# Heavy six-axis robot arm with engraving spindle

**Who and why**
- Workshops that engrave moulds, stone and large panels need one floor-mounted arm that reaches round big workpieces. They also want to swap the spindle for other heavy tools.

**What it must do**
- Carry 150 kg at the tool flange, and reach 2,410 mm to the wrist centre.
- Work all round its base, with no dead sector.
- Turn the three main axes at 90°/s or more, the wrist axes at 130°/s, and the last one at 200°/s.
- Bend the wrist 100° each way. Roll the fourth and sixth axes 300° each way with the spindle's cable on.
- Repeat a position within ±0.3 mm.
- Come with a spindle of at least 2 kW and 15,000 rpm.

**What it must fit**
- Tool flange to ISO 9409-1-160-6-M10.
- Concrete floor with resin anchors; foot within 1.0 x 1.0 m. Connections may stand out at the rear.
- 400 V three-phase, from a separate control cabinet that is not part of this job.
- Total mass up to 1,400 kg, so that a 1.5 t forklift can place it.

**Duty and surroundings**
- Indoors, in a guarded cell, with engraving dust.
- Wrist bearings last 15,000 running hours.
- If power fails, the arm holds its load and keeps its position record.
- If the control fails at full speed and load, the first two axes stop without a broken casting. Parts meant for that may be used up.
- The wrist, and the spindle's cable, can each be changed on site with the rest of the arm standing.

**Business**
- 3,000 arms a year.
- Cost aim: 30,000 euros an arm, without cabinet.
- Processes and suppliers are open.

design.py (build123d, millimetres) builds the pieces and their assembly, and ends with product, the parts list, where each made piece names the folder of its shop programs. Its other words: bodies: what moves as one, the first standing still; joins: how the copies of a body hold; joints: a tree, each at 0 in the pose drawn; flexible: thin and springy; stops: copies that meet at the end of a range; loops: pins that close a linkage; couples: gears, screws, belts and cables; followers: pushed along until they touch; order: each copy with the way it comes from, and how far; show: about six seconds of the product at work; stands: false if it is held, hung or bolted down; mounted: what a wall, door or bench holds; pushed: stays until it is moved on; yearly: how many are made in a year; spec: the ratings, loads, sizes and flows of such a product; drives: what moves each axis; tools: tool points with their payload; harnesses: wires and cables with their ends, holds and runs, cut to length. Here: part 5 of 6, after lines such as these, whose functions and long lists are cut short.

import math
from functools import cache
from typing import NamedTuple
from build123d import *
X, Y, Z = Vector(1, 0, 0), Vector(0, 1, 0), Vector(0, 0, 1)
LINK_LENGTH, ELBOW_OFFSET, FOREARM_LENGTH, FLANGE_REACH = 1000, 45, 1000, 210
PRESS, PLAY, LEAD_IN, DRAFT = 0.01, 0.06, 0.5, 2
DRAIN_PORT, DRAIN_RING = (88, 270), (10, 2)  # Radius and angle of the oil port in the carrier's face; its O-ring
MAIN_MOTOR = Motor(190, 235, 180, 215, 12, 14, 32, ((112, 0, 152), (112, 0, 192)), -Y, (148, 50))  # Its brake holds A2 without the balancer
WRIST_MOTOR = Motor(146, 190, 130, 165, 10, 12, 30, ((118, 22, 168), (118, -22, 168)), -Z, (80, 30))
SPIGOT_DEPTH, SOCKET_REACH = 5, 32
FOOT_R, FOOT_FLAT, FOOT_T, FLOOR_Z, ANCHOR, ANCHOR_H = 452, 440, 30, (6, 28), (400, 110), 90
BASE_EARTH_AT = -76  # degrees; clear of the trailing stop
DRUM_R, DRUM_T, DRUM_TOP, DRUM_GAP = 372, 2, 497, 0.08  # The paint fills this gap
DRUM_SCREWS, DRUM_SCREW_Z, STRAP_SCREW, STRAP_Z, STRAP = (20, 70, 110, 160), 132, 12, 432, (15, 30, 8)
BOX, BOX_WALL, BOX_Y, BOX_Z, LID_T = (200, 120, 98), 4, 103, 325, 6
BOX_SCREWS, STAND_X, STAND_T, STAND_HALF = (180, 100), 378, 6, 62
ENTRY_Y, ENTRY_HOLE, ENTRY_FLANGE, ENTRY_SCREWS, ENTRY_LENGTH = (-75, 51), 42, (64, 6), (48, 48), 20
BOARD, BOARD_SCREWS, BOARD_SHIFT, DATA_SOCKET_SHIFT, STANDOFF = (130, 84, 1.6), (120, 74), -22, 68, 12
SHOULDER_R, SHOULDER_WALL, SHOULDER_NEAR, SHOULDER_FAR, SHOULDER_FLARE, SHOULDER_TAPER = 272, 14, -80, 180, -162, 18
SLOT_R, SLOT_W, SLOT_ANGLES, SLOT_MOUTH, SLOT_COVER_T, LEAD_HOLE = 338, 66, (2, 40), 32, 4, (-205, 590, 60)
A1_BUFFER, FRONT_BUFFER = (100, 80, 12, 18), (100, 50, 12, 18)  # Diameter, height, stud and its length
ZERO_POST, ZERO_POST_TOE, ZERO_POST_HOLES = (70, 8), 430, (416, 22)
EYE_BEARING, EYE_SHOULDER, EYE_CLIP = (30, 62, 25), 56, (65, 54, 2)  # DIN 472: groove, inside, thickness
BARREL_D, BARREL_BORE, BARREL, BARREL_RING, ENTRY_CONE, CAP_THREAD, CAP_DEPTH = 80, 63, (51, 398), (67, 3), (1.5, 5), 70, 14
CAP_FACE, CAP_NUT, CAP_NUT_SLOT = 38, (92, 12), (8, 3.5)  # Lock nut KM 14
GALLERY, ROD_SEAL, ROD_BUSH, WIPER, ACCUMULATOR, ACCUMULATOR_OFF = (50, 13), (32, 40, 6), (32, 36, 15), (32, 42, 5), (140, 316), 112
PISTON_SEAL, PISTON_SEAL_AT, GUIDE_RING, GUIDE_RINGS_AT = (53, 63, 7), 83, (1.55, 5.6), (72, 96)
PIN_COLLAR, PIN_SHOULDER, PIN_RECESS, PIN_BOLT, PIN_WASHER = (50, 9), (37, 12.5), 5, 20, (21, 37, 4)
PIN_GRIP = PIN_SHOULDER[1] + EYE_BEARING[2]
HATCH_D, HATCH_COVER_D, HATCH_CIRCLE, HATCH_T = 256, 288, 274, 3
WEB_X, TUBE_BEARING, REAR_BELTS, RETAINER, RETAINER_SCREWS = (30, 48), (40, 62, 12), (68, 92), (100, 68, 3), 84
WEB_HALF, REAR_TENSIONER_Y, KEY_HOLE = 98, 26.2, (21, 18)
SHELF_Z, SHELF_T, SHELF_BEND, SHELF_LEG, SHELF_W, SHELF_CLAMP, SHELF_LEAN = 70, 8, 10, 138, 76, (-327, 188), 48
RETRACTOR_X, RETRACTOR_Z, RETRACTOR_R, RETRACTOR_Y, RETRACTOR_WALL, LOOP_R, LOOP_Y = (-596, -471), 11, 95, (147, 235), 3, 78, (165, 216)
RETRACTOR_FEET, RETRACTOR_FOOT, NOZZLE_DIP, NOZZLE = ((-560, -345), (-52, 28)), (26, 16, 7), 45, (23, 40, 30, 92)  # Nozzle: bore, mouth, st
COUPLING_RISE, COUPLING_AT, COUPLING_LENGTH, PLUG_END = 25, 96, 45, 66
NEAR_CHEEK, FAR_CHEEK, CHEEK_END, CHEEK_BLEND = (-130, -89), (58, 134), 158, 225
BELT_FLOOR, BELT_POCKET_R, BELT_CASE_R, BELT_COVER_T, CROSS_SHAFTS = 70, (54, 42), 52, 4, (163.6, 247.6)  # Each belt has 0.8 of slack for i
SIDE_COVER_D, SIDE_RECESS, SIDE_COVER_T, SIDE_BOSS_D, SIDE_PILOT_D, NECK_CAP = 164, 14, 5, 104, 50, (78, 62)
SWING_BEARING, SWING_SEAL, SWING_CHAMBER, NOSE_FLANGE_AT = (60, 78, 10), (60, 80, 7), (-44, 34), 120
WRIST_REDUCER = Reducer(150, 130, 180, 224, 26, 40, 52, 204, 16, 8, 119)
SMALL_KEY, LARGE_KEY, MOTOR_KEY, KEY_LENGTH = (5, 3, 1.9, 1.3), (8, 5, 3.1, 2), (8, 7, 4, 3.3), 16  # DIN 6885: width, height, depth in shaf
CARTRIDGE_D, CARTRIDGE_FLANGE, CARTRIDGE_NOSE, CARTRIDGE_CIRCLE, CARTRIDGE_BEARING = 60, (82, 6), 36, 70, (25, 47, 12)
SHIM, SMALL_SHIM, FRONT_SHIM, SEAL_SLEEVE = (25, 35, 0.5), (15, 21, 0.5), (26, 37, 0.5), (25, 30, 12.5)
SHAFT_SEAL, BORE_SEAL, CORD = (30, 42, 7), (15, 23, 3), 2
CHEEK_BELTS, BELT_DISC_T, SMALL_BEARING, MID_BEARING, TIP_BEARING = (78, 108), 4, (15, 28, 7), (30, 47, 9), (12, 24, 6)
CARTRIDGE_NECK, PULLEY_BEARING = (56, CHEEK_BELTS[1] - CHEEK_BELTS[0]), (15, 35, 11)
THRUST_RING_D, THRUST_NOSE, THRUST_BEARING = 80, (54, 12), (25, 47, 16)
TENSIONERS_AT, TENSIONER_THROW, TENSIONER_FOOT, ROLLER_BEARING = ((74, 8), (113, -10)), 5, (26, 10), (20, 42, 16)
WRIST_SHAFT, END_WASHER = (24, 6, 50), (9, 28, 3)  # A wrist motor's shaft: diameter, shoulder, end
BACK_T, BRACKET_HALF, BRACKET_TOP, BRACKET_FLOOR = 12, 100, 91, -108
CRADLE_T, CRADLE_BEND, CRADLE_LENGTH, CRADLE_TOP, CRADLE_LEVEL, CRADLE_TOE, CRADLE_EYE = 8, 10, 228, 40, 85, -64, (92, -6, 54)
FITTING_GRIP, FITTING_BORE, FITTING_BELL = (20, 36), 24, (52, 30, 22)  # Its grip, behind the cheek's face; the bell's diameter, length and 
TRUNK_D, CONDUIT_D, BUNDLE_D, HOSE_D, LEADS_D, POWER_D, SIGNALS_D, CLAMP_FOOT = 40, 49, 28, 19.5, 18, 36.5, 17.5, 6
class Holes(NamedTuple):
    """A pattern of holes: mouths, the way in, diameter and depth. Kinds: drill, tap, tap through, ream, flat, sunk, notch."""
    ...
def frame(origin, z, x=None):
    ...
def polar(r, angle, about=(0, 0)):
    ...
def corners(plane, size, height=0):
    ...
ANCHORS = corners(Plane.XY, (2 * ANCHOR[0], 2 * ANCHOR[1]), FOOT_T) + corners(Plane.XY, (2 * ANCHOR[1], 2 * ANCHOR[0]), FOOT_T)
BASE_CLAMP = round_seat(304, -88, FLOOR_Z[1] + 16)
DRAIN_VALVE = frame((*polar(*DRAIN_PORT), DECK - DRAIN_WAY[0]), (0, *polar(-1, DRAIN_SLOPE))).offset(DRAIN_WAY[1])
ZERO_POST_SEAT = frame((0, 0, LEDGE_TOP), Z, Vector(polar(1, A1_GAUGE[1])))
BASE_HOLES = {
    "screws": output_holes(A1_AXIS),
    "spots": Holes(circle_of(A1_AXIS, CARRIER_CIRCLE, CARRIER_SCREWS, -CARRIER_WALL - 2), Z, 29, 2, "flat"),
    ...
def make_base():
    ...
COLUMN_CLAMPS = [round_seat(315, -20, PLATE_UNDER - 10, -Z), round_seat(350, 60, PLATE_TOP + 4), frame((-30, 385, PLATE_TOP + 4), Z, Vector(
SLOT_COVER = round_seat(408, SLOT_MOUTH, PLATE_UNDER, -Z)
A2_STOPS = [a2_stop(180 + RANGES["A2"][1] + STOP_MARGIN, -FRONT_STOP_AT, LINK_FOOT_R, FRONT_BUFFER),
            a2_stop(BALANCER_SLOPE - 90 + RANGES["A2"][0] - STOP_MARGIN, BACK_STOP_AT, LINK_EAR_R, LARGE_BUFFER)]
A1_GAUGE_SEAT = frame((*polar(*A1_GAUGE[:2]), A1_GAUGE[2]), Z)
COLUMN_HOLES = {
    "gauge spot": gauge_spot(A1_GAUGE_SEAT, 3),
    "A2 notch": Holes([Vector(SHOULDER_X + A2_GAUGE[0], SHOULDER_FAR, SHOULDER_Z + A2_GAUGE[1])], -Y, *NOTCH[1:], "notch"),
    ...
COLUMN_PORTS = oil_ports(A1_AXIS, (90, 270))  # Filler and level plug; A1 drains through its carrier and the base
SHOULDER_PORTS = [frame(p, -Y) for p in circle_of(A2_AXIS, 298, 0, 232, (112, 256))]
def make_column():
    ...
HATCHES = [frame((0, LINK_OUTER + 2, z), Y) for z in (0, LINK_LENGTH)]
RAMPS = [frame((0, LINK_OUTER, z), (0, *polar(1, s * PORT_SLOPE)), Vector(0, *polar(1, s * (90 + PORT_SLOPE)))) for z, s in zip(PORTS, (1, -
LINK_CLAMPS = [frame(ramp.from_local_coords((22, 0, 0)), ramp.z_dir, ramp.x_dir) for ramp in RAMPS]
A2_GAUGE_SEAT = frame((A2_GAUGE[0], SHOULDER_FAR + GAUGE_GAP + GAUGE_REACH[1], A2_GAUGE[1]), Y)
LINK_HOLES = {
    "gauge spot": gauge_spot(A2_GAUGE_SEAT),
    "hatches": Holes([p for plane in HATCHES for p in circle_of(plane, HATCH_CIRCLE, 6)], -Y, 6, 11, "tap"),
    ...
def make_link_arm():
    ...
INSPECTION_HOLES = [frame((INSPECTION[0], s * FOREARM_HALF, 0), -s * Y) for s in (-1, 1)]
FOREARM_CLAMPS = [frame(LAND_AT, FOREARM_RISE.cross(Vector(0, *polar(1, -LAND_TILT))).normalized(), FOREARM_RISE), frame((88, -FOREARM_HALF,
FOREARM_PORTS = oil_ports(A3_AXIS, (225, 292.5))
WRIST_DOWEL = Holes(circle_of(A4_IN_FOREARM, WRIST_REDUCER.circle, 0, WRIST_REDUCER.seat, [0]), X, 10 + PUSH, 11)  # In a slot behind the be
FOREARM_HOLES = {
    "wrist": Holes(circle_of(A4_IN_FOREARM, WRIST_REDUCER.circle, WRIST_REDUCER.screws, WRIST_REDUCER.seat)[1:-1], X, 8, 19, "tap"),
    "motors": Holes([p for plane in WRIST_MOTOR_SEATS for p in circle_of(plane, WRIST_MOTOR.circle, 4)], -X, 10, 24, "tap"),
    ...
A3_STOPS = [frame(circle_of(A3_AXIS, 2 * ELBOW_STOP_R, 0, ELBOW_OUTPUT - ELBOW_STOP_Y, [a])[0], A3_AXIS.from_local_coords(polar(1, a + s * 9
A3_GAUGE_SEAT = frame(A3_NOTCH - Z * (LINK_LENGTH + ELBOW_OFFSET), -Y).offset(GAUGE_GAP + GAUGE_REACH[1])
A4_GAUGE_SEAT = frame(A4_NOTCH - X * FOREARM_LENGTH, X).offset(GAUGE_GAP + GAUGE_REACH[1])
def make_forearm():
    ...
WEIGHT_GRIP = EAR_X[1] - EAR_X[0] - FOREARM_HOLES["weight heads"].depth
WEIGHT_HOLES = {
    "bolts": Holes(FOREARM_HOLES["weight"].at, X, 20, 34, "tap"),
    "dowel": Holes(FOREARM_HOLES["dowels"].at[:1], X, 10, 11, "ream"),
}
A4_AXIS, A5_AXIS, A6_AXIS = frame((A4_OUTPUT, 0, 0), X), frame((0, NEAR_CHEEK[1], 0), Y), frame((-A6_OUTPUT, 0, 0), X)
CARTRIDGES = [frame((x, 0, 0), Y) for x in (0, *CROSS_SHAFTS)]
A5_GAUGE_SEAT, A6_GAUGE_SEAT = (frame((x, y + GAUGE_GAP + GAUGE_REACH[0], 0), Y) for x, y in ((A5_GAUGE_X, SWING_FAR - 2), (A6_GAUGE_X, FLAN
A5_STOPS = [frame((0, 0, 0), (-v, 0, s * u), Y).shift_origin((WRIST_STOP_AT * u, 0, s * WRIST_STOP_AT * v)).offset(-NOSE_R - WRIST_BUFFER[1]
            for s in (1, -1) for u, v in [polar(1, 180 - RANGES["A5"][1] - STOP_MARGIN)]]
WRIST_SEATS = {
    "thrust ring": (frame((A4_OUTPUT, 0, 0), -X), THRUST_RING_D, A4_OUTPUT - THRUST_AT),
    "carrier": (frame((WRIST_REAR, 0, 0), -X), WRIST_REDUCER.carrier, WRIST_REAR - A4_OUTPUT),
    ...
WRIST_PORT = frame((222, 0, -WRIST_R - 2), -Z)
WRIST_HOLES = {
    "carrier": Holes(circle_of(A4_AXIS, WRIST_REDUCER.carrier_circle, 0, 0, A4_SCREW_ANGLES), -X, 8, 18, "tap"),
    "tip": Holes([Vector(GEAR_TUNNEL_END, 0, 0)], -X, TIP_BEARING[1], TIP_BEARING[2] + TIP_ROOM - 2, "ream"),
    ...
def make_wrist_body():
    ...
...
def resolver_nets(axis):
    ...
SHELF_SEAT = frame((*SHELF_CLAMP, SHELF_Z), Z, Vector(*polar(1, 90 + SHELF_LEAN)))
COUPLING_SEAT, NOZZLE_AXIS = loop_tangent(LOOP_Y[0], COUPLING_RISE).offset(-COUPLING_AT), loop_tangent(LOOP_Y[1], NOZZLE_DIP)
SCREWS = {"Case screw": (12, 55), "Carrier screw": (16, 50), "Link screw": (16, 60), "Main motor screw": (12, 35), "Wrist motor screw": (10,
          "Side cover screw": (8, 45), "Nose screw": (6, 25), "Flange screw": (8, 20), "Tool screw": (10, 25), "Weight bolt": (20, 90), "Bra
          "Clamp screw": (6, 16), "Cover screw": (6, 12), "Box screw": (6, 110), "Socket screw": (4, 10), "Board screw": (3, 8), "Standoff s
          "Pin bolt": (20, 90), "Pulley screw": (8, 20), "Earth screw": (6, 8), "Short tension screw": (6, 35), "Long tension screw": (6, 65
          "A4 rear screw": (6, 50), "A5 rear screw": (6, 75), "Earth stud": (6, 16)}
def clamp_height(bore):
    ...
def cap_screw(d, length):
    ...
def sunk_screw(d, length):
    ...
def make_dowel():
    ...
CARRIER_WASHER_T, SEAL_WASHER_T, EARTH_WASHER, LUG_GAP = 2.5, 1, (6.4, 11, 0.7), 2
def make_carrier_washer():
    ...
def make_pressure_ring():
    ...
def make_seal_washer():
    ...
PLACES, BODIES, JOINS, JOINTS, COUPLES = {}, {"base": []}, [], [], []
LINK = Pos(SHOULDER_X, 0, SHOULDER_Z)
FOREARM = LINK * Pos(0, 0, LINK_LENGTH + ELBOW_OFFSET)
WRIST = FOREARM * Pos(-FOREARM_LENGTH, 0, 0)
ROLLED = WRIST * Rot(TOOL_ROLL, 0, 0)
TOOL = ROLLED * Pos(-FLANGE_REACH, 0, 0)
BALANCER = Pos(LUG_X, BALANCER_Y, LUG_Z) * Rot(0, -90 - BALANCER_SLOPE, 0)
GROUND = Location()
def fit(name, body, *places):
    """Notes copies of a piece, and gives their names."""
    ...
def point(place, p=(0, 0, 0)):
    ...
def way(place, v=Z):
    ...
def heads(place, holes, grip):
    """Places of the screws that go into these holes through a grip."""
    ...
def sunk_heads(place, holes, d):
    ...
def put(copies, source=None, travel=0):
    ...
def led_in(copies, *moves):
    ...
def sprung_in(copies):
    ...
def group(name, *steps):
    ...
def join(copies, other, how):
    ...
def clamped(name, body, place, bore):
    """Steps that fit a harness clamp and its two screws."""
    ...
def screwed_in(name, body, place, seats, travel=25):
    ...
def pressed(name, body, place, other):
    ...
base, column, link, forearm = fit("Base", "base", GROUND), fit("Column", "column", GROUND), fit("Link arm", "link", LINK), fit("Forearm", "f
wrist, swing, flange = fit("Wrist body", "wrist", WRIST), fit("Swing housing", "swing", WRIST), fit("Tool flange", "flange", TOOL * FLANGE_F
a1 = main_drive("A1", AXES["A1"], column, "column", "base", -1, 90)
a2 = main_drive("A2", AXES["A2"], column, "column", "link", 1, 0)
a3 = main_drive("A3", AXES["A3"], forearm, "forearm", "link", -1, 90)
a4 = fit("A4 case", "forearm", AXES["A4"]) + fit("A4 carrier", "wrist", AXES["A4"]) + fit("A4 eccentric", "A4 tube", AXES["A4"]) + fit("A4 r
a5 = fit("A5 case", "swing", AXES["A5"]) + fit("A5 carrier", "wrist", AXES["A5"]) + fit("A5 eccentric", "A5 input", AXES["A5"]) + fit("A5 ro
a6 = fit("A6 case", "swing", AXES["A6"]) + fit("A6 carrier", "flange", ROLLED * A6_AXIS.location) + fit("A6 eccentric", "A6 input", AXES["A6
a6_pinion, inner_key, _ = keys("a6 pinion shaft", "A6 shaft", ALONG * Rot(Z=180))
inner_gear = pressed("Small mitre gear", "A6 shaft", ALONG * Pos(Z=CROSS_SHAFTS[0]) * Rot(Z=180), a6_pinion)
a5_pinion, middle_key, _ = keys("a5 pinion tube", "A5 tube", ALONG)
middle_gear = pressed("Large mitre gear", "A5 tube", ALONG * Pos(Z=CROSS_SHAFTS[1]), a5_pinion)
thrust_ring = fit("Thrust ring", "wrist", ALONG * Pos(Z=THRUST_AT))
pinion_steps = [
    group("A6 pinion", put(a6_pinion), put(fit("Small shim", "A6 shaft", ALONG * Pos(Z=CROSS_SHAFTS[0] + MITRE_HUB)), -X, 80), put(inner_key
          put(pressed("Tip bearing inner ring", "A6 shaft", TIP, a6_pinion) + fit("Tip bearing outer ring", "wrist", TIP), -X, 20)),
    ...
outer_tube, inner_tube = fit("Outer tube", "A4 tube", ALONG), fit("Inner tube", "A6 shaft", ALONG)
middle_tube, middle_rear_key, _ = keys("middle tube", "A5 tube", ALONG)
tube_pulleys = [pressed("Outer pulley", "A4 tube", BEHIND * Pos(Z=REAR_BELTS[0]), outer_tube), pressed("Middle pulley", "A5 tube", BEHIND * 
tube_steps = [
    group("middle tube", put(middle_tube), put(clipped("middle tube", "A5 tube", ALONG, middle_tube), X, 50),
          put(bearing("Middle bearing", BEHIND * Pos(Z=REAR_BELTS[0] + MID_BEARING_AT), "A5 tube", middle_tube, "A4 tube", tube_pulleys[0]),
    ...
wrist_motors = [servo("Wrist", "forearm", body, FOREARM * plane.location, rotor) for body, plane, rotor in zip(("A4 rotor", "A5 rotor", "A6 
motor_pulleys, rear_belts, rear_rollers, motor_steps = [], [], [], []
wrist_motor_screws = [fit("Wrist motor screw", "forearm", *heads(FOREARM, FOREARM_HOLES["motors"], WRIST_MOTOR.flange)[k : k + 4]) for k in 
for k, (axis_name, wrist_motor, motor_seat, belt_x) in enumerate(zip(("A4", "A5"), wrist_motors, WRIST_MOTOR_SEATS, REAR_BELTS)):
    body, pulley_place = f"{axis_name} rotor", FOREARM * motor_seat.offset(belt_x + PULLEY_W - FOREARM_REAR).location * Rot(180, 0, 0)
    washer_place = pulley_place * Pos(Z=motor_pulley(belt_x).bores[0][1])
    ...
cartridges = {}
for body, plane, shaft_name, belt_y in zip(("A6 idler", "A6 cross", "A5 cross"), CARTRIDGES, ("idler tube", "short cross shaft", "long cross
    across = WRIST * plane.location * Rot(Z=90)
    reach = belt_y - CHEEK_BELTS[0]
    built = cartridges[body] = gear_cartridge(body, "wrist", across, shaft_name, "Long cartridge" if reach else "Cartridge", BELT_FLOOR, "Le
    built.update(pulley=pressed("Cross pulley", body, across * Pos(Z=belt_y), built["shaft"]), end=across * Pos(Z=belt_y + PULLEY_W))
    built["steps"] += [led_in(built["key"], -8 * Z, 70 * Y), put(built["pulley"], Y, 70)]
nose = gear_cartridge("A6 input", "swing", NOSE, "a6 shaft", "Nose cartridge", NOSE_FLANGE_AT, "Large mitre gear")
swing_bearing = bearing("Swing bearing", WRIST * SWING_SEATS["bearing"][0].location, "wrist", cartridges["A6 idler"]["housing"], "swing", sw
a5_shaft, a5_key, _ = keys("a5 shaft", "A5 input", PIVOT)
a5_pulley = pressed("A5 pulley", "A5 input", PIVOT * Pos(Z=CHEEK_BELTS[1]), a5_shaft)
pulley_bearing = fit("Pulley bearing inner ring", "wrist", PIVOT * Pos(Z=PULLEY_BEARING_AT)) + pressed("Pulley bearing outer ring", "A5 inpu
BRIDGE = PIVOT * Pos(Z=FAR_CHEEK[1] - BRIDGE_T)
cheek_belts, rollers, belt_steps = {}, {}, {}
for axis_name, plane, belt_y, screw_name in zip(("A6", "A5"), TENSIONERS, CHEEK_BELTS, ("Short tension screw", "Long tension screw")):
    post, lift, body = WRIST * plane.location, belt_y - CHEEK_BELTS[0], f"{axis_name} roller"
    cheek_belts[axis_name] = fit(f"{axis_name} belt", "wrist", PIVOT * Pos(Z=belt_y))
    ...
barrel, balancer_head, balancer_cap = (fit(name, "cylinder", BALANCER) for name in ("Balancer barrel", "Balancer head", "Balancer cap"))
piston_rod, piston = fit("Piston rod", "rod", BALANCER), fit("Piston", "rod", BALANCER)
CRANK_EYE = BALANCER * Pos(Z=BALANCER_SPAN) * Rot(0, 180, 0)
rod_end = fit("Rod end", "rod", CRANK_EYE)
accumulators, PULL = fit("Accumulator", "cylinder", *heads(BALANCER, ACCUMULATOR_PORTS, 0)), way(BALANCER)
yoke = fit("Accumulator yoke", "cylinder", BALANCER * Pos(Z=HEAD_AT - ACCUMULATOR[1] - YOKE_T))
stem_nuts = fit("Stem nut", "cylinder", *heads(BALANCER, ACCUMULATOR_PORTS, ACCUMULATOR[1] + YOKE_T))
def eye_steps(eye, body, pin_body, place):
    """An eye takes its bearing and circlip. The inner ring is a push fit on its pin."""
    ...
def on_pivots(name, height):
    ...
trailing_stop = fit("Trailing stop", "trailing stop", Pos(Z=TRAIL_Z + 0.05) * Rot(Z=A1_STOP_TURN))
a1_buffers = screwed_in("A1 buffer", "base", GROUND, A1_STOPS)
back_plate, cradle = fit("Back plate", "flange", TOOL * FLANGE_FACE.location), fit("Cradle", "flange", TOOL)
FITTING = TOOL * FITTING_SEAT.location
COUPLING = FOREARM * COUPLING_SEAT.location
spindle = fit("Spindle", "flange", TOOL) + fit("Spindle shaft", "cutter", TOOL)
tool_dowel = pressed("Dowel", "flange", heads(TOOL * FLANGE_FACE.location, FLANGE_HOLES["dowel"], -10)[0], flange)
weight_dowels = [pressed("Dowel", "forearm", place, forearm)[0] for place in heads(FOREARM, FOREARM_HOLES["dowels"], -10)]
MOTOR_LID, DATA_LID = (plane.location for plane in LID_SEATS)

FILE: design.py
X30, X31, BOARD_PLACE = MOTOR_LID * Pos(MOTOR_SOCKET_SHIFT, 0, LID_T), DATA_LID * Pos(DATA_SOCKET_SHIFT, 0, LID_T), DATA_LID * Pos(BOARD_SHIFT, 0, -STANDOFF) * Rot(180, 0, 0)
board_posts = Holes(corners(frame((BOARD_SHIFT, 0, 0), Z), BOARD_SCREWS), -Z, 3, STANDOFF)
anchor_studs = fit("Anchor stud", "base", *(Pos(p.X, p.Y, ANCHOR_H) for p in ANCHORS))
drum_screws = [(frame((*polar(DRUM_R + DRUM_GAP + DRUM_T, s * a), z), polar(1, s * a)).location) for s in (1, -1) for a, z in DRUM_FIXINGS]
drum_screw_steps = [put(fit("Drum screw", "base", place), way(place), 20) for place in drum_screws]
cable_entries = [fit(name, "base", plane.location)[0] for name, plane in zip(("Power entry", "Signal entry"), ENTRY_SEATS)]


def earth_point(body, place, hole):
    """A screw that clamps a ring lug onto a serrated washer, on bare metal."""
    face = heads(place, hole, 0)[0]
    washer, screw = fit("Earth lock washer", body, face), fit("Earth screw", body, face * Pos(Z=LUG_GAP))
    return {"screw": screw[0], "face": face, "steps": [put(copy, way(face), 15) for copy in (washer, screw)]}


EARTHS = {name: earth_point(*where) for name, *where in (
    ("lid", "base", MOTOR_LID, LID_EARTH), ("stand", "base", GROUND, STAND_EARTH), ("base", "base", GROUND, BASE_HOLES["earth"]),
    ("column", "column", GROUND, COLUMN_HOLES["earth"]), ("link", "link", LINK, LINK_HOLES["earth"]), ("forearm", "forearm", FOREARM, FOREARM_HOLES["earth"]))}

# The motor box's wall is too thin for a thread: a screw stands through it, and a nut clamps lug and serrated washer onto a masked spot inside
stud_head, stud_face = heads(BOX_SEATS[0].location, BOX_EARTH, 0)[0], heads(BOX_SEATS[0].location, BOX_EARTH, -BOX_WALL)[0] * Rot(180, 0, 0)
box_stud = fit("Earth stud", "base", stud_head)
EARTHS["box"] = {"screw": box_stud[0], "face": stud_face,
                 "steps": [put(box_stud, -Z, 25), put(fit("Earth lock washer", "base", stud_face), Z, 20), put(fit("Earth nut", "base", stud_face * Pos(Z=LUG_GAP)), Z, 20)]}
EARTH_CHAIN = ("X30", "lid", "box", "stand", "base", "column", "link", "forearm")

# Cap screws are 10.9. Screws, piston, barrel, cap nut and rod end go in with thread locker, and the faces of gear chambers and boxes with flange sealant.
# The weight bolts are tightened to 250 Nm, 95 MPa under their washers. The main reducers are filled with oil, and the wrist's two gear chambers with semi-fluid grease.
# The balancer is pinned in empty, and charged last.
ORDER = [
    put(anchor_studs),
    group("column", put(column), put(a1["seal"], -Z, 90), put(a1["reducer"], -Z, 220), put(a1["case screws"], -Z, 70), put(a1["dowel"], -Z, 30),
          *screwed_in("Oil plug", "column", GROUND, COLUMN_PORTS + SHOULDER_PORTS), *(s for plane in COLUMN_CLAMPS[:2] for s in clamped("Trunk clamp", "column", plane.location, TRUNK_D)),
          *clamped("Conduit clamp", "column", COLUMN_CLAMPS[2].location, CONDUIT_D),
          *screwed_in("Front buffer", "column", GROUND, A2_STOPS[:1]), *screwed_in("Large buffer", "column", GROUND, A2_STOPS[1:])),
    group("pedestal", put(base), *a1_buffers, put(trailing_stop, Z, 60), *screwed_in("Drain valve", "base", GROUND, [DRAIN_VALVE]), *clamped("Trunk clamp", "base", BASE_CLAMP.location, TRUNK_D),
          put(["@column"], Z, 100), put(a1["washers"], -Z, 240), put(a1["carrier screws"], -Z, 240)),
    put(["@pedestal"], Z, 120),
    *(led_in(fit(name, "base", Pos(p + Z * height)), 80 * Z, Vector(p.X, p.Y) / 2) for p in ANCHORS for name, height in (("Anchor washer", -2), ("Anchor nut", 2))),
    a1["geared motor"], put(["@A1 motor"], Z, 850), put(a1["motor screws"], Z, 250),
    put(a2["seal"], Y, 150), put(a2["reducer"], Y, 300), put(a2["case screws"], Y, 110), put(a2["dowel"], Y, 30),
    a2["geared motor"], put(["@A2 motor"], -Y, 280), put(a2["motor screws"], -Y, 250),
    group("link arm", put(link), *(s for plane in LINK_CLAMPS for s in clamped("Conduit clamp", "link", LINK * plane.location, CONDUIT_D)),
          *screwed_in("Long gauge", "link", LINK, [A2_GAUGE_SEAT], 80)),
    put(["@link arm"], Y, 120), put(a2["washers"], Y, 250), put(a2["carrier screws"], Y, 250),
    group("forearm", put(forearm), put(a3["seal"], Y, 90), put(a3["reducer"], Y, 220), put(a3["case screws"], Y, 70), put(a3["dowel"], Y, 30),
          *screwed_in("Oil plug", "forearm", FOREARM, FOREARM_PORTS),
          *screwed_in("Elbow buffer", "forearm", FOREARM, A3_STOPS), *screwed_in("Long gauge", "forearm", FOREARM, [A3_GAUGE_SEAT, A4_GAUGE_SEAT], 70), put(weight_dowels, X, 30)),
    put(["@forearm"], -Y, 120), put(a3["washers"], Y, 230), put(a3["carrier screws"], Y, 230), a3["geared motor"], put(["@A3 motor"], -Y, 240), put(a3["motor screws"], -Y, 250),
    # The A6 carrier takes its dowel on the bench, with its back on a ring anvil, so that the crossed rollers bear no press force
    group("A6 reducer", put(a6), put(pressed("Dowel", "flange", heads(TOOL * FLANGE_FACE.location, FLANGE_DOWEL, -10)[0], a6[1:2]), -X, 25)),
    group("swing housing", put(swing), *nose["steps"], put(["@A6 reducer"], -X, 60),
          put(fit("Nose screw", "swing", *heads(WRIST, SWING_HOLES["A6 case"], 13)), -X, 70), put(flange, -X, 40),
          put(fit("Flange screw", "flange", *heads(ROLLED * A6_AXIS.location, A6_CARRIER_HOLES, 9)), -X, 50), put(a5, -Y, 40),
          put(fit("Wrist case screw", "swing", *heads(WRIST, SWING_HOLES["A5 case"], 14)), -Y, 60), put(swing_bearing, Y, 50), put(pressed("Swing seal", "swing", WRIST * SWING_SEATS["seal"][0].location, swing), Y, 30),
          *screwed_in("Oil plug", "swing", WRIST, [*SWING_PORTS, NOSE_PORT]), *screwed_in("Short gauge", "swing", WRIST, [A6_GAUGE_SEAT], 35)),
    group("A5 input", put(a5_shaft), put(a5_key, X, 20), put(a5_pulley, Y, 40), put(pulley_bearing, Y, 20)),
    group("wrist", put(wrist), *screwed_in("Wrist buffer", "wrist", WRIST, A5_STOPS), *pinion_steps, put(a4, X, 100),
          put(fit("A4 carrier screw", "wrist", *heads(WRIST, WRIST_HOLES["carrier"], WRIST_REDUCER.end - 12)), X, 80),
          put(["@swing housing"], -X, 240), put(fit("Side cover", "wrist", WRIST * frame((0, NEAR_CHEEK[0] + SIDE_RECESS, 0), -Y).location), -Y, 60),
          put(fit("Side cover screw", "wrist", *heads(WRIST, WRIST_HOLES["cheek"], SIDE_COVER_T)), -Y, 60), *(step for built in cartridges.values() for step in built["steps"]),
          *belt_steps["A6"], put(["@A5 input"], Y, 220), *belt_steps["A5"],
          put(fit("Pulley bridge", "wrist", BRIDGE), Y, 30), put(fit("Cartridge screw", "wrist", *sunk_heads(BRIDGE, BRIDGE_HOLES, 4)), Y, 25),
          put(fit("Belt cover", "wrist", WRIST * CARTRIDGES[0].offset(FAR_CHEEK[1]).location), Y, 20),
          put(fit("Cover screw", "wrist", *heads(WRIST, WRIST_HOLES["cover"], BELT_COVER_T)), Y, 25),
          put(pressed("Neck cap", "wrist", WRIST * WRIST_SEATS["cap"][0].location, wrist), -Y, 20), *screwed_in("Oil plug", "wrist", WRIST, [WRIST_PORT]),
          *screwed_in("Short gauge", "wrist", WRIST, [A5_GAUGE_SEAT], 35), put(pressed("Dowel", "forearm", heads(FOREARM, WRIST_DOWEL, -10)[0], a4[:1]), X, 40)),
    put(["@wrist"], -X, 80),
    *(led_in(fit("Wrist case screw", "forearm", place), -32 * X) for place in heads(FOREARM, FOREARM_HOLES["wrist"], 14)),
    *tube_steps, *motor_steps, put(wrist_motors[2], X, 220),
    put(wrist_motor_screws[2], X, 220), *(put(pressed("Key cap", "forearm", place * Rot(180, 0, 0), forearm), X, 220) for place in heads(FOREARM, FOREARM_HOLES["keys"], 0)),
    put(fit("Counterweight", "forearm", FOREARM), X, 60), put(fit("Weight washer", "forearm", *heads(FOREARM, WEIGHT_HOLES["bolts"], WEIGHT_GRIP)), -X, 60),
    put(fit("Weight bolt", "forearm", *heads(FOREARM, WEIGHT_HOLES["bolts"], WEIGHT_GRIP + PIN_WASHER[2])), -X, 120),
    *(put(pressed("Inspection cap", "forearm", FOREARM * plane.location, forearm), -plane.z_dir, 20) for plane in INSPECTION_HOLES),
    group("conduit shelf", put(fit("Conduit shelf", "forearm", FOREARM)), *clamped("Conduit clamp", "forearm", FOREARM * SHELF_SEAT.location, CONDUIT_D)), put(["@conduit shelf"], Y, 20),
    put(fit("Retractor case", "forearm", FOREARM), Y, 140),
    put(fit("Bracket screw", "forearm", *heads(FOREARM, FOREARM_HOLES["retractor"], RETRACTOR_FOOT[2])), Y, 110),
    put(fit("Shelf screw", "forearm", *heads(FOREARM, FOREARM_HOLES["shelf"], SHELF_T + RETRACTOR_FOOT[2])), Y, 140),
    *clamped("Bundle clamp", "forearm", FOREARM * FOREARM_CLAMPS[0].location, BUNDLE_D), *clamped("Lead clamp", "forearm", FOREARM * FOREARM_CLAMPS[1].location, LEADS_D),
    led_in(fit("Hose coupling", "forearm", COUPLING), 44 * way(COUPLING, -Z), 100 * Y),
    group("bracket", put(back_plate), put(cradle, -X, 20), put(pressed("Centring ring", "flange", TOOL * FLANGE_FACE.location, back_plate), X, 20)),
    put(tool_dowel, -X, 25), put(["@bracket"], -X, 30),
    put(fit("Tool screw", "flange", *heads(TOOL * FLANGE_FACE.location, FLANGE_HOLES["tool"], BACK_T)), -X, 320),
    put(fit("Hose fitting", "flange", FITTING), way(FITTING), 40), put(fit("Fitting nut", "flange", FITTING * Pos(Z=-CRADLE_T - FITTING_NUT[1])), way(FITTING, -Z), 32),
    group("spindle", put(spindle), put(fit("Cable gland", "flange", *heads(TOOL, GLAND_HOLE, 0)), X, 20)), put(["@spindle"], way(TOOL), 160),
    put(fit("Bracket screw", "flange", *heads(TOOL, SPINDLE_HOLES, CRADLE_T)), way(TOOL, -Z), 30),
    group("piston", put(piston), sprung_in(fit("Piston seal", "rod", BALANCER * Pos(Z=PISTON_SEAL_AT))), sprung_in(fit("Guide ring", "rod", *(BALANCER * Pos(Z=z) for z in GUIDE_RINGS_AT)))),
    group("barrel", put(barrel), put(fit("Barrel O-ring", "cylinder", BALANCER * Pos(Z=(RING_SEAT + BARREL[1]) / 2)), PULL, 20)),
    group("rear eye", *eye_steps(balancer_cap, "cylinder", "column", BALANCER), put(fit("Breather", "cylinder", *heads(BALANCER, BREATHER_SEAT, -BREATHER_SEAT.depth)), -PULL, 90),
          put(fit("Cap nut", "cylinder", BALANCER * Pos(Z=BARREL[0] - CAP_NUT[1])), PULL, 40)),
    group("crank eye", *eye_steps(rod_end, "rod", "link", CRANK_EYE)),
    group("balancer", put(balancer_head), sprung_in(fit("Rod seal", "cylinder", BALANCER * Pos(Z=ROD_SEAL_AT + ROD_SEAL[2] + 1) * Rot(180, 0, 0))),
          put(pressed("Rod bush", "cylinder", BALANCER * Pos(Z=ROD_BUSH_AT), balancer_head), PULL, 30), put(pressed("Wiper", "cylinder", BALANCER * Pos(Z=WIPER_AT), balancer_head), PULL, 20),
          put(piston_rod, PULL, 360), put(["@piston"], -PULL, 40), put(["@barrel"], -PULL, 330), put(accumulators, -PULL, 30), put(yoke, -PULL, 50), put(stem_nuts, -PULL, 40),
          put(["@rear eye"], -PULL, 30), put(["@crank eye"], PULL, 40),
          *(step for name, port in zip(("Fill valve", "Bursting disc", "Pressure gauge"), HEAD_PORTS) for step in screwed_in(name, "cylinder", BALANCER, [port]))),
    put(on_pivots("Balancer pin", 0), Y, 170), put(["@balancer"], Y, 250),
    put(on_pivots("Pin washer", PIN_GRIP), Y, 150), put(on_pivots("Pin bolt", PIN_GRIP + PIN_WASHER[2]), Y, 200),
    group("box stand", put(fit("Box stand", "base", GROUND)), put(cable_entries, -X, 20), put(fit("Cover screw", "base", *heads(GROUND, ENTRY_HOLES, ENTRY_FLANGE[1])), -X, 40)),
    put(["@box stand"], X, 120), put(fit("Bracket screw", "base", *heads(GROUND, BASE_HOLES["stand"], STAND_T)), Z, 30),
    *(step for name, earth in EARTHS.items() if name not in ("lid", "box") for step in earth["steps"]),
    put(fit("Data box", "base", BOX_SEATS[1].location), X, 20), put(fit("Connector box", "base", BOX_SEATS[0].location), X, 20), *EARTHS["box"]["steps"],
    group("motor box lid", put(fit("Motor box lid", "base", MOTOR_LID)), put(fit("Motor socket", "base", X30), X, 20), *EARTHS["lid"]["steps"],
          put(fit("Socket screw", "base", *(X30 * Pos(p) for p in corners(Plane.XY, SOCKET_SCREWS, 4))), X, 40)),
    group("data box lid", put(fit("Data box lid", "base", DATA_LID)), put(fit("Data socket", "base", X31), X, 20),
          put(fit("Standoff", "base", *heads(DATA_LID, board_posts, -STANDOFF)), -X, 15), put(fit("Standoff screw", "base", *heads(DATA_LID, board_posts, LID_T)), X, 15),
          put(fit("Resolver board", "base", BOARD_PLACE), -X, 15), put(fit("Board screw", "base", *(BOARD_PLACE * Pos(p) for p in corners(Plane.XY, BOARD_SCREWS, BOARD[2]))), -X, 15)),
    put(["@motor box lid"], X, 60), put(["@data box lid"], X, 60),
    put(fit("Box screw", "base", *heads(GROUND, STAND_HOLES, BOX[2] + LID_T)), X, 120),
    put(fit("Hatch cover", "link", *(LINK * plane.location for plane in HATCHES)), Y, 20), put(fit("Cover screw", "link", *heads(LINK, LINK_HOLES["hatches"], HATCH_T)), Y, 25),
    group("far drum half", put(fit("Far drum half", "base", GROUND)), put(fit("Drum strap", "base", Pos(Z=STRAP_Z), Pos(Z=STRAP_Z) * Rot(Z=180)), Z, 100), *drum_screw_steps[4:6]),
    led_in(["@far drum half"], 400 * Y), led_in(fit("Near drum half", "base", GROUND), -400 * Y), *drum_screw_steps[:4], *drum_screw_steps[6:],
    put(fit("Slot cover", "column", SLOT_COVER.location), -Z, 20), put(fit("Cover screw", "column", *heads(GROUND, COLUMN_HOLES["slot cover"], SLOT_COVER_T)), -Z, 25),
    put(pressed("Dowel", "base", heads(GROUND, BASE_HOLES["post dowel"], -12)[0], base), Z, 30), led_in(fit("Zero post", "base", ZERO_POST_SEAT.location), 10 * Z, 90 * ZERO_POST_SEAT.x_dir),
    put(fit("Bracket screw", "base", *heads(GROUND, BASE_HOLES["post"], ZERO_POST[1])), Z, 30), *screwed_in("Short gauge", "column", GROUND, [A1_GAUGE_SEAT], 35),
    put(fit("Hose plug", "forearm", COUPLING), way(COUPLING), 30), put(fit("Retractor lid", "forearm", FOREARM), Y, 30),
    put(fit("Motor plug", "base", X30) + fit("Data plug", "base", X31), X, 30),
]
join(["Motor plug-1"], ["Motor socket-1"], "clamp")  # By the socket's locking lever

# ---------------------------------------------------------------- Wiring
# The cabinet holds the servo drives, the spindle's inverter and the two-channel stop circuit, which cuts all of them and drops the brakes.
# Rail or signal                     Source                      Way
# A1 to A3, 3 x 400 V, 14 A          a servo drive each          motor cable, X30, 6x4 with earth and brake pair, M23
# A4 to A6, 3 x 400 V, 5.5 A         a servo drive each          motor cable, X30, 6x1 with earth and brake pair, M23
# Brakes, 24 V, up to 2 A each       the cabinet's brake output  in each motor's cable
# Spindle, 3 x 400 V, 5 A            inverter                    motor cable, X30, 4x1.5 to the retractor, plug-in hose, lead on the cradle
# Board, 24 V, 0.3 A; RS-422         cabinet                     data cable, X31, J7
# Board after a power cut, 24 V      the cabinet's battery       data cable, X31, J7; it counts on until the brakes hold, and stores the turns
# Earth                              cabinet                     a core in each cable; 4 mm2 from X30 to lid, motor box, stand, base, column, link arm and forearm
# Resolvers and winding sensors      the board's 8 V and 3.3 V   J1 to J6, four twisted pairs and the screen's drain wire, M23


def place_of(copy):
    name, count = copy.rsplit("-", 1)
    return PLACES[name][int(count) - 1]


def held_by(copy, bore):
    return {"by": copy, "at": point(place_of(copy), Z * clamp_height(bore)), "along": way(place_of(copy), X)}


def breakout(place, at, along):
    return {"at": point(place, at), "along": Vector(along).normalized()}


def motor_plugs(axis, motor, m, **more):
    place = place_of(motor[0])
    return {f"{kind}{axis}": {"on": motor[0], "by": plug, "at": point(place, Vector(p) + m.mouth * SOCKET_REACH), "out": way(place, m.mouth), "keyed": "by the length and label of its lead", **more}
            for kind, plug, p in zip(("XM", "XP"), ("M23 6", "M23 12"), m.sockets)}


def earth_lug(name, out):
    screw, face = EARTHS[name]["screw"], EARTHS[name]["face"]
    return {"on": screw, "by": "ring M6", "at": point(face, Z * EARTH_WASHER[2]), "out": out, "row": way(face)}


def poles(axis):
    """A motor's cores: net, pin of X30, pin of the M23 5+PE insert (3 is its leading earth contact), colour and amps."""
    amps = CIRCUITS[axis][1]
    cores = (("U", 1, "brown", amps), ("V", 2, "black", amps), ("W", 6, "grey", amps), ("PE", 3, "green-yellow", 0), ("BRAKE+", 4, "red", 2), ("BRAKE-", 5, "blue", 2))
    return [(f"M{axis} {net}", str(6 * (axis - 1) + k), str(pin), colour, load) for k, (net, pin, colour, load) in enumerate(cores[: CIRCUITS[axis][2]], 1)]


def power_cable(axis, start, to, cores):
    return {"kind": f"{len(cores)}x{CIRCUITS[axis][0]} screened robot cable", "from": start, "to": to, "cores": [list(core) for core in cores]}


def signals(axis):
    """A resolver's cores: net, number among all six cables, pin of its plugs, colour and amps."""
    return [(net, str(len(CORE_COLOURS) * (axis - 1) + k), str(k), colour, 0.05) for k, (net, colour) in enumerate(zip(resolver_nets(axis), CORE_COLOURS), 1)]


def resolver_cable(axis):
    return {"kind": "4x2x0.14 screened robot cable, twisted pairs and drain wire", "from": "signals", "to": f"XP{axis}", "cores": [list(core) for core in signals(axis)]}


def on_forearm(*points):
    return [point(FOREARM, p) for p in points]


def stored_loop():
    """The hose's way twice round the retractor, and out through its nozzle."""
    turn = [(x, first - step) for x, first in zip(RETRACTOR_X, (270, 90)) for step in range(0, 181, 45)]
    bends = [polar(LOOP_R, angle, (x, RETRACTOR_Z)) for x, angle in (2 * turn)[:-1]]
    loop = [(x, LOOP_Y[0] + (LOOP_Y[1] - LOOP_Y[0]) * k / len(bends), z) for k, (x, z) in enumerate(bends, 1)]
    return on_forearm(*loop, NOZZLE_AXIS.offset(NOZZLE[3]).origin)


def through_fitting():
    return [point(FITTING, p) for p in (FITTING_MOUTH.origin, FITTING_MOUTH.offset(-FITTING_BELL[1]).origin, Z * FITTING_HEX[1])]


def in_drum(*points):
    return [Vector(*polar(r, angle), z) for r, angle, z in points]


def covered(cover, *via, **more):
    return {"via": list(via), "cover": cover, **more}


CIRCUITS = {**dict.fromkeys((1, 2, 3), (4, 14, 6)), **dict.fromkeys((4, 5, 6), (1, 5.5, 6)), 7: (1.5, 5, 4)}  # mm2, amps and cores of A1 to A6 and the spindle
CORE_COLOURS = ("white", "brown", "green", "yellow", "grey", "pink", "blue", "red", "black")
HOSE_BOW = [Vector(-975, 191, 1736), Vector(-1092, 156, 1618), Vector(-1205, 122, 1503), Vector(-1311, 91, 1447), Vector(-1410, 61, 1438), Vector(-1504, 33, 1453), Vector(-1593, 7, 1492), Vector(-1659, -13, 1575)]
TRUNK, CONDUIT, HOSE = "sleeve", "conduit 37", "conduit 14"
HARNESSES = [
    # Each box holds a service loop, so its lid comes 70 mm off with the entries shut. Jackets and screens end at the entries, and the loops are of their cores
    {
        "name": "Arm",
        "after": "Earth nut-1",
        "ends": {
            "X30": {"on": "Motor box lid-1", "drawn": "Motor socket-1", "by": "heavy-duty 40", "amps": 16, "at": point(X30, -Z * (LID_T + 4)), "out": -X, "fitted_in_place": True},
            **{f"J{axis}": {"board": "Resolver board-1", "ref": f"J{axis}", "keyed": "by the axis number on plug and board"} for axis in range(1, 7)},
            **motor_plugs(1, a1["motor"], MAIN_MOTOR, exit=Vector(0, 0.8, -0.6)),
            **motor_plugs(2, a2["motor"], MAIN_MOTOR),
            **motor_plugs(3, a3["motor"], MAIN_MOTOR),
            **{name: end for axis, motor in enumerate(wrist_motors, 4) for name, end in motor_plugs(axis, motor, WRIST_MOTOR).items()},
            "X7": {"on": "Retractor case-1", "drawn": "Hose coupling-1", "by": "M23 6", "at": point(COUPLING, -Z * COUPLING_LENGTH), "out": way(COUPLING, -Z)},
            "jackets": {"by": "strip", **breakout(GROUND, (STAND_X + 8, ENTRY_Y[0], BOX_Z), -X)},
            "signals": {"by": "strip", **breakout(GROUND, (STAND_X + 12, ENTRY_Y[1], BOX_Z), -X)},
            "X30 earth": {"on": "Motor socket-1", "by": "ferrule", "at": point(X30, (-17, 34, -LID_T - 2)), "out": -Y},
            **{f"{name} earth": earth_lug(name, out) for name, out in (("lid", -Z), ("box", -X), ("stand", Z), ("base", Vector(*polar(-1, BASE_EARTH_AT - 60))), ("column", X), ("link", RAMPS[0].x_dir), ("forearm", Z))},
        },
        "holds": {
            **{name: {"by": copy, "at": point(place_of(copy), Z * ENTRY_LENGTH / 2), "along": X} for name, copy in zip(("power entry", "signal entry"), cable_entries)},
            "boxes": breakout(GROUND, (*polar(304, -38), BOX_Z + 30), (-0.55, -0.8, 0.2)),
            "base": held_by("Trunk clamp-3", TRUNK_D),
            "under plate": held_by("Trunk clamp-1", TRUNK_D),
            "A1 branch": breakout(GROUND, (*polar(342, 42), 548), (*polar(1, 130), 0.2)),
            "on plate": held_by("Trunk clamp-2", TRUNK_D),
            "A2 branch": breakout(GROUND, (95, 342, 558), (*polar(1, 158), 0)),
            "shoulder": held_by("Conduit clamp-1", CONDUIT_D),
            "link foot": held_by("Conduit clamp-2", CONDUIT_D),
            "link branch": breakout(LINK, RAMPS[0].from_local_coords((150, 0, 44)), (0, -0.35, 1)),
            "link head": held_by("Conduit clamp-3", CONDUIT_D),
            "shelf": held_by("Conduit clamp-4", CONDUIT_D),
            "tool branch": breakout(FOREARM, SHELF_SEAT.from_local_coords((-24, 0, clamp_height(CONDUIT_D))), -SHELF_SEAT.x_dir),
            "forearm": held_by("Bundle clamp-1", BUNDLE_D),
            "crown": breakout(FOREARM, (76, -15, 242), (0.05, -1, 0.1)),
            "rear": held_by("Lead clamp-1", LEADS_D),
        },
        "runs": [
            *(covered("twisted", f"J{axis}", 150, Vector(STAND_X + 44, ENTRY_Y[1] + 62, BOX_Z - 1.6 * y), "signals") for axis, (_, y) in enumerate(RESOLVER_PLUGS, 1)),
            covered("braid", "signals", 22, "signal entry", 306, "boxes"),
            ["X30", 165, Vector(STAND_X + 56, ENTRY_Y[0] - 56, BOX_Z), "jackets"],
            covered("ties", "jackets", 18, "power entry", 188, "boxes"),
            covered(TRUNK, "boxes", 470, *in_drum((304, -60, 340), (304, -68, 200)), "base"),
            covered(TRUNK, "base", 1950, *in_drum((304, -125, 68), (304, -165, 72), (300, -198, 140), (300, -214, 265), (305, -198, 405), (310, -165, 466), (315, -115, 466), (315, -66, 466)), "under plate"),
            covered(TRUNK, "under plate", 375, *in_drum((333, 16, 500)), "A1 branch", 110, "on plate", 89, "A2 branch"),
            covered(CONDUIT, "A2 branch", 133, "shoulder", 810, Vector(-230, 475, 600), Vector(-385, 530, 820), "link foot"),
            covered(CONDUIT, "link foot", 130, "link branch", 470, point(LINK, (0, 325, LINK_LENGTH / 2)), "link head"),
            covered(CONDUIT, "link head", 950, Vector(-440, 520, 1765), Vector(-590, 610, 1880), Vector(-800, 520, 1965), Vector(-850, 360, 2000), "shelf", 24, "tool branch"),
            covered("braid", "tool branch", 199, "forearm"),
            covered("braid", "forearm", 298, *on_forearm((10, 94, 174), (68, 62, 214)), "crown"),
            covered("braid", "crown", 184, *on_forearm((76, -100, 212)), "rear"),
            ["A1 branch", 258, "XM1"],
            ["A1 branch", 278, "XP1"],
            *(["A2 branch", length, Vector(-110, 315, 548), Vector(LEAD_HOLE[0], SHOULDER_FAR, LEAD_HOLE[1]), Vector(-215, -130, 600), plug] for plug, length in (("XM2", 965), ("XP2", 985))),
            *(["crown", length, *on_forearm((185, y, 160)), plug] for plug, length, y in (("XM3", 405, -180), ("XP3", 420, -215))),
            *(["crown", length, plug] for plug, length in (("XM4", 240), ("XP4", 225))),
            *(["rear", length, plug] for plug, length in (("XM5", 395), ("XP5", 345), ("XM6", 220), ("XP6", 185))),
            ["tool branch", 152, *on_forearm((-272, 152, 54)), "X7"],
            ["X30 earth", 85, "lid earth", 190, "box earth", 130, "stand earth", 125, Vector(STAND_X + 40, ENTRY_Y[0] - 30, BOX_Z + 16), Vector(STAND_X + 24, ENTRY_Y[0], BOX_Z), "jackets"],
            ["boxes", 365, *in_drum((345, -62, 310)), "base earth"],
            ["A1 branch", 160, "column earth"],
            ["link branch", 115, "link earth"],
            ["crown", 175, "forearm earth"],
        ],
        "wires": [
            *(["PE", f"{a} earth.1", f"{b} earth.1", "4 mm2 flex green-yellow"] for a, b in zip(EARTH_CHAIN, EARTH_CHAIN[1:])),
            *([net, f"X30.{pin}", f"jackets.{pin}", f"{CIRCUITS[axis][0]} mm2 flex {colour}", amps] for axis in CIRCUITS for net, pin, _, colour, amps in poles(axis)),
            *([net, f"J{axis}.{pin}", f"signals.{core}", f"0.14 mm2 flex {colour}", amps] for axis in range(1, 7) for net, core, pin, colour, amps in signals(axis)),
        ],
        "cables": [
            *(power_cable(axis, "jackets", f"XM{axis}", poles(axis)) for axis in range(1, 7)),
            power_cable(7, "jackets", "X7", poles(7)),
            *(resolver_cable(axis) for axis in range(1, 7)),
        ],
    },
    # The hose wears, so it is changed alone, between its plug and the spindle's terminals. As A4 and A6 wind it round the wrist,
    # it draws the retractor's loop out through the nozzle, and the spring takes that back as they unwind
    {
        "name": "Tool hose",
        "after": "Hose plug-1",
        "ends": {"arm": {"on": "Hose coupling-1", "drawn": "Hose plug-1", "by": "M23 6", "at": point(COUPLING, Z * PLUG_END), "out": way(COUPLING)},
                 "spindle": {"on": spindle[0], "by": "screw", "at": point(TOOL, SPINDLE_LEAD - 82 * X), "out": X, "row": way(TOOL, Y), "pitch": 5, "fitted_in_place": True}},
        "holds": {"fitting": {"by": "Hose fitting-1", "at": point(FITTING, -Z * sum(FITTING_GRIP) / 2), "along": way(FITTING)},
                  "gland": {"by": "Cable gland-1", "at": point(place_of("Cable gland-1"), 14 * Z), "along": X}},
        "runs": [covered(HOSE, "arm", 2800, *stored_loop(), *HOSE_BOW, *through_fitting(), "fitting"),
                 ["fitting", 176, point(TOOL, (-38, -10, -10)), "gland", 94, "spindle"]],
        "cables": [power_cable(7, "arm", "spindle", [(net, pin, str(terminal), colour, amps) for terminal, (net, _, pin, colour, amps) in enumerate(poles(7), 1)])],
    },
    {
        "name": "Data box",
        "after": "Resolver board-1",
        "ends": {"J7": {"board": "Resolver board-1", "ref": "J7"}, "X31": {"on": "Data socket-1", "by": "solder", "at": point(X31, -Z * (LID_T + 6)), "out": -X, "row": Z, "pitch": 2.5}},
        "runs": [covered("twisted", "J7", 80, "X31")],
        "wires": [[net, f"J7.{k}", f"X31.{k}", f"AWG24 {colour}", 0.3 if k < 4 else 0.03] for k, (net, colour) in enumerate(zip(DATA_NETS, CORE_COLOURS), 1)],
    },
    # Its cores are as thick as those in the arm, and the brakes have 0.5 mm2. It is rated for bends of four diameters at rest. The insert's earth contact counts as pin 41.
    {
        "name": "Motor cable",
        "ends": {"plug": {"on": "Motor socket-1", "drawn": "Motor plug-1", "by": "heavy-duty 41", "amps": 16, "at": point(X30, HOOD_ENTRY.origin), "out": -Z},
                 "cabinet": {"by": "open", "at": Vector(492, -43, 14), "out": Vector(-0.4, -1, 0).normalized()}},
        "holds": {"floor": breakout(GROUND, (660, -324, 20), (-0.9, -0.43, -0.05))},
        "runs": [["plug", 555, Vector(630, -60, 115), Vector(737, -132, 48), Vector(737, -240, 26), "floor"], covered("sleeve", "floor", 460, Vector(513, -314, 14), Vector(450, -183, 14), "cabinet")],
        "cables": [{"kind": "screened hybrid motor cable, 13x4 + 4x1.5 + 12x1 + 12x0.5", "d": MOTOR_CABLE_D, "from": "plug", "to": "cabinet",
                    "cores": [*([net, pin, pin, f"{colour} {0.5 if 'BRAKE' in net else CIRCUITS[axis][0]} mm2", amps] for axis in CIRCUITS for net, pin, _, colour, amps in poles(axis)),
                              ["PE", "41", "41", "green-yellow 4 mm2", 0]]}],
    },
    {
        "name": "Data cable",
        "ends": {"plug": {"on": "Data socket-1", "drawn": "Data plug-1", "by": "M23 12", "at": point(X31, PLUG_END * Z), "out": X},
                 "cabinet": {"by": "open", "at": Vector(505, -20, 6), "out": -Y}},
        "holds": {"floor": breakout(GROUND, (850, -184, 8), (-1, -0.3, 0))},
        "runs": [["plug", 900, Vector(720, 190, 250), Vector(890, 170, 90), Vector(985, 15, 30), "floor"], covered("sleeve", "floor", 455, Vector(675, -186, 8), Vector(535, -115, 8), "cabinet")],
        "cables": [{"kind": "ready-made data cable", "d": 10, "from": "plug", "to": "cabinet", "amps": 0.3}],
    },
]


def copies(name, piece):
    return [place * piece for place in PLACES[name]]


if __name__ == "__main__":
    assembly = Compound(children=[
        PLACES["Base"][0] * make_base(),  # Base-1
        PLACES["Column"][0] * make_column(),  # Column-1
        PLACES["Link arm"][0] * make_link_arm(),  # Link arm-1
        PLACES["Forearm"][0] * make_forearm(),  # Forearm-1
        PLACES["Wrist body"][0] * make_wrist_body(),  # Wrist body-1
        PLACES["Swing housing"][0] * make_swing_housing(),  # Swing housing-1
        PLACES["Tool flange"][0] * make_tool_flange(),  # Tool flange-1
        *copies("Reducer case", make_reducer_case()),  # Reducer case
        *copies("Reducer carrier", make_reducer_carrier()),  # Reducer carrier
        *copies("Input gear", make_input_gear()),  # Input gear
        *copies("Main bearing", make_main_bearing()),  # Main bearing
        *copies("Output seal", make_output_seal()),  # Output seal
        *copies("Case O-ring", make_case_o_ring()),  # Case O-ring
        *copies("Port O-ring", face_o_ring(DRAIN_RING)),  # Port O-ring
        *copies("Crankshaft", make_crankshaft()),  # Crankshaft
        *copies("Cycloid disc", make_cycloid_disc()),  # Cycloid disc
        *copies("Main motor", make_main_motor()),  # Main motor
        *copies("Main rotor", make_main_rotor()),  # Main rotor
        *copies("Main stator", make_main_stator()),  # Main stator
        *copies("Main brake", make_main_brake()),  # Main brake
        *copies("Main resolver", make_resolver()),  # Main resolver
        *copies("Main motor bearing", make_motor_bearing()),  # Main motor bearing
        *copies("Seal washer", make_seal_washer()),  # Seal washer
        *copies("Gear bolt", cap_screw(*SCREWS["Gear bolt"])),  # Gear bolt
        *copies("Input seal", make_input_seal()),  # Input seal
        *copies("Carrier washer", make_carrier_washer()),  # Carrier washer
        *copies("Case screw", cap_screw(*SCREWS["Case screw"])),  # Case screw
        *copies("Carrier screw", cap_screw(*SCREWS["Carrier screw"])),  # Carrier screw
        *copies("Main motor screw", cap_screw(*SCREWS["Main motor screw"])),  # Main motor screw
        *copies("Dowel", make_dowel()),  # Dowel
        *copies("Pressure ring", make_pressure_ring()),  # Pressure ring
        *copies("Link screw", cap_screw(*SCREWS["Link screw"])),  # Link screw
        PLACES["A4 case"][0] * make_a4_case(),  # A4 case-1
        PLACES["A4 carrier"][0] * make_a4_carrier(),  # A4 carrier-1
        PLACES["A4 eccentric"][0] * make_a4_eccentric(),  # A4 eccentric-1
        PLACES["A4 rollers"][0] * make_wrist_rollers(),  # A4 rollers-1
        PLACES["A5 case"][0] * make_a5_case(),  # A5 case-1
        PLACES["A5 carrier"][0] * make_a5_carrier(),  # A5 carrier-1
        PLACES["A5 eccentric"][0] * make_a5_eccentric(),  # A5 eccentric-1
        PLACES["A5 rollers"][0] * make_wrist_rollers(),  # A5 rollers-1
        PLACES["A6 case"][0] * make_a6_case(),  # A6 case-1
        PLACES["A6 carrier"][0] * make_a6_carrier(),  # A6 carrier-1
        PLACES["A6 eccentric"][0] * make_a6_eccentric(),  # A6 eccentric-1
        PLACES["A6 rollers"][0] * make_nose_rollers(),  # A6 rollers-1
        PLACES["A6 pinion shaft"][0] * make_a6_pinion_shaft(),  # A6 pinion shaft-1
        *copies("Small key", parallel_key(SMALL_KEY)),  # Small key
        PLACES["Small mitre gear"][0] * make_small_bore_mitre(),  # Small mitre gear-1
        PLACES["A5 pinion tube"][0] * make_a5_pinion_tube(),  # A5 pinion tube-1
        *copies("Large key", parallel_key(LARGE_KEY)),  # Large key
        *copies("Large mitre gear", make_large_bore_mitre()),  # Large mitre gear
        *copies("Left mitre gear", make_large_bore_mitre()),  # Left mitre gear
        PLACES["Thrust ring"][0] * make_thrust_ring(),  # Thrust ring-1
        PLACES["Small shim"][0] * sleeve(SMALL_SHIM, PLAY),  # Small shim-1
        PLACES["Front shim"][0] * sleeve(FRONT_SHIM, PLAY),  # Front shim-1
        PLACES["Tip spring"][0] * make_tip_spring(),  # Tip spring-1
        PLACES["Tip bearing inner ring"][0] * tip_bearing_ring(outer=False),  # Tip bearing inner ring-1
        PLACES["Tip bearing outer ring"][0] * tip_bearing_ring(outer=True),  # Tip bearing outer ring-1
        *copies("Shaft seal", lip_seal(*SHAFT_SEAL)),  # Shaft seal
        PLACES["Thrust bearing inner ring"][0] * bearing_ring(THRUST_BEARING, outer=False),  # Thrust bearing inner ring-1
        PLACES["Thrust bearing outer ring"][0] * bearing_ring(THRUST_BEARING, outer=True),  # Thrust bearing outer ring-1
        PLACES["Thrust O-ring"][0] * bore_o_ring(THRUST_RING_D),  # Thrust O-ring-1
        *copies("Bore seal", make_bore_seal()),  # Bore seal
        PLACES["Small bearing inner ring"][0] * bearing_ring(SMALL_BEARING, outer=False),  # Small bearing inner ring-1
        PLACES["Small bearing outer ring"][0] * bearing_ring(SMALL_BEARING, outer=True),  # Small bearing outer ring-1
        *copies("Shim", sleeve(SHIM, PLAY)),  # Shim
        *copies("Seal sleeve", sleeve(SEAL_SLEEVE)),  # Seal sleeve
        *copies("Circlip 25", circlip(25)),  # Circlip 25
        PLACES["Circlip 14"][0] * circlip(14),  # Circlip 14-1
        PLACES["Outer tube"][0] * make_outer_tube(),  # Outer tube-1
        PLACES["Inner tube"][0] * make_inner_tube(),  # Inner tube-1
        PLACES["Middle tube"][0] * make_middle_tube(),  # Middle tube-1
        PLACES["Outer pulley"][0] * make_outer_pulley(),  # Outer pulley-1
        PLACES["Middle pulley"][0] * make_middle_pulley(),  # Middle pulley-1
        PLACES["Circlip 30"][0] * circlip(30),  # Circlip 30-1
        PLACES["Middle bearing inner ring"][0] * bearing_ring(MID_BEARING, outer=False),  # Middle bearing inner ring-1
        PLACES["Middle bearing outer ring"][0] * bearing_ring(MID_BEARING, outer=True),  # Middle bearing outer ring-1
        PLACES["Circlip 40"][0] * circlip(40),  # Circlip 40-1
        PLACES["Tube bearing inner ring"][0] * bearing_ring(TUBE_BEARING, outer=False),  # Tube bearing inner ring-1
        PLACES["Tube bearing outer ring"][0] * bearing_ring(TUBE_BEARING, outer=True),  # Tube bearing outer ring-1
        PLACES["Bearing retainer"][0] * make_bearing_retainer(),  # Bearing retainer-1
        *copies("Cover screw", cap_screw(*SCREWS["Cover screw"])),  # Cover screw
        *copies("Wrist motor", make_wrist_motor()),  # Wrist motor
        *copies("Wrist rotor", make_wrist_rotor()),  # Wrist rotor
        *copies("Wrist stator", make_wrist_stator()),  # Wrist stator
        *copies("Wrist brake", make_wrist_brake()),  # Wrist brake
        *copies("Wrist resolver", make_resolver()),  # Wrist resolver
        *copies("Wrist motor bearing", make_motor_bearing()),  # Wrist motor bearing
        PLACES["Splined rotor"][0] * make_a6_rotor(),  # Splined rotor-1
        PLACES["A4 motor pulley"][0] * make_a4_motor_pulley(),  # A4 motor pulley-1
        *copies("Motor belt", make_motor_belt()),  # Motor belt
        *copies("End washer", sleeve(END_WASHER)),  # End washer
        *copies("Pulley screw", cap_screw(*SCREWS["Pulley screw"])),  # Pulley screw
        PLACES["A5 motor pulley"][0] * make_a5_motor_pulley(),  # A5 motor pulley-1
        *copies("Cartridge", make_cartridge()),  # Cartridge
        PLACES["Idler tube"][0] * make_idler_tube(),  # Idler tube-1
        *copies("Cartridge bearing inner ring", bearing_ring(CARTRIDGE_BEARING, outer=False)),  # Cartridge bearing inner ring
        *copies("Cartridge bearing outer ring", bearing_ring(CARTRIDGE_BEARING, outer=True)),  # Cartridge bearing outer ring
        *copies("Cartridge O-ring", bore_o_ring(CARTRIDGE_D)),  # Cartridge O-ring
        *copies("Cartridge screw", sunk_screw(4, 12)),  # Cartridge screw
        PLACES["Short cross shaft"][0] * make_short_cross_shaft(),  # Short cross shaft-1
        *copies("Cross pulley", make_cross_pulley()),  # Cross pulley
        PLACES["Long cross shaft"][0] * make_long_cross_shaft(),  # Long cross shaft-1
        PLACES["Long cartridge"][0] * make_long_cartridge(),  # Long cartridge-1
        PLACES["Bearing spacer"][0] * sleeve((*SEAL_SLEEVE[:2], CARTRIDGE_NECK[1])),  # Bearing spacer-1
        PLACES["Pulley bridge"][0] * make_pulley_bridge(),  # Pulley bridge-1
        PLACES["Pulley bearing inner ring"][0] * bearing_ring(PULLEY_BEARING, outer=False),  # Pulley bearing inner ring-1
        PLACES["Pulley bearing outer ring"][0] * bearing_ring(PULLEY_BEARING, outer=True),  # Pulley bearing outer ring-1
        PLACES["Nose cartridge"][0] * make_nose_cartridge(),  # Nose cartridge-1
        PLACES["A6 shaft"][0] * make_a6_shaft(),  # A6 shaft-1
        PLACES["Swing bearing inner ring"][0] * bearing_ring(SWING_BEARING, outer=False),  # Swing bearing inner ring-1
        PLACES["Swing bearing outer ring"][0] * bearing_ring(SWING_BEARING, outer=True),  # Swing bearing outer ring-1
        PLACES["A5 shaft"][0] * make_a5_shaft(),  # A5 shaft-1
        PLACES["A5 pulley"][0] * make_a5_pulley(),  # A5 pulley-1
        PLACES["A6 belt"][0] * make_a6_belt(),  # A6 belt-1
        *copies("Tension eccentric", make_tension_eccentric()),  # Tension eccentric
        *copies("Tension pulley", make_tension_pulley()),  # Tension pulley
        *copies("Roller bearing inner ring", bearing_ring(ROLLER_BEARING, outer=False)),  # Roller bearing inner ring
        *copies("Roller bearing outer ring", bearing_ring(ROLLER_BEARING, outer=True)),  # Roller bearing outer ring
        PLACES["Short tension screw"][0] * cap_screw(*SCREWS["Short tension screw"]),  # Short tension screw-1
        *copies("Belt disc", make_belt_disc()),  # Belt disc
        *copies("Disc screw", sunk_screw(6, 16)),  # Disc screw
        PLACES["A5 belt"][0] * make_a5_belt(),  # A5 belt-1
        PLACES["Tension spacer"][0] * make_tension_spacer(),  # Tension spacer-1
        PLACES["Long tension screw"][0] * cap_screw(*SCREWS["Long tension screw"]),  # Long tension screw-1

        PLACES["A4 rear spacer"][0] * rear_spacer(REAR_LIFTS[0]),  # A4 rear spacer-1
        PLACES["A5 rear spacer"][0] * rear_spacer(REAR_LIFTS[1]),  # A5 rear spacer-1
        PLACES["A4 rear screw"][0] * cap_screw(*SCREWS["A4 rear screw"]),  # A4 rear screw-1
        PLACES["A5 rear screw"][0] * cap_screw(*SCREWS["A5 rear screw"]),  # A5 rear screw-1
        *copies("Key cap", sealing_cap(*KEY_HOLE)),  # Key cap
        PLACES["Balancer barrel"][0] * make_balancer_barrel(),  # Balancer barrel-1
        PLACES["Balancer head"][0] * make_balancer_head(),  # Balancer head-1
        PLACES["Balancer cap"][0] * make_balancer_cap(),  # Balancer cap-1
        PLACES["Piston rod"][0] * make_piston_rod(),  # Piston rod-1
        PLACES["Piston"][0] * make_piston(),  # Piston-1
        PLACES["Rod end"][0] * make_rod_end(),  # Rod end-1
        *copies("Eye bearing inner ring", bearing_ring(EYE_BEARING, outer=False)),  # Eye bearing inner ring
        *copies("Eye bearing outer ring", bearing_ring(EYE_BEARING, outer=True)),  # Eye bearing outer ring
        *copies("Eye circlip", make_eye_circlip()),  # Eye circlip
        PLACES["Cap nut"][0] * make_cap_nut(),  # Cap nut-1
        *copies("Accumulator", make_accumulator()),  # Accumulator
        PLACES["Accumulator yoke"][0] * make_accumulator_yoke(),  # Accumulator yoke-1
        *copies("Stem nut", make_stem_nut()),  # Stem nut
        PLACES["Trailing stop"][0] * make_trailing_stop(),  # Trailing stop-1
        *copies("A1 buffer", buffer(A1_BUFFER)),  # A1 buffer
        PLACES["Front buffer"][0] * buffer(FRONT_BUFFER),  # Front buffer-1
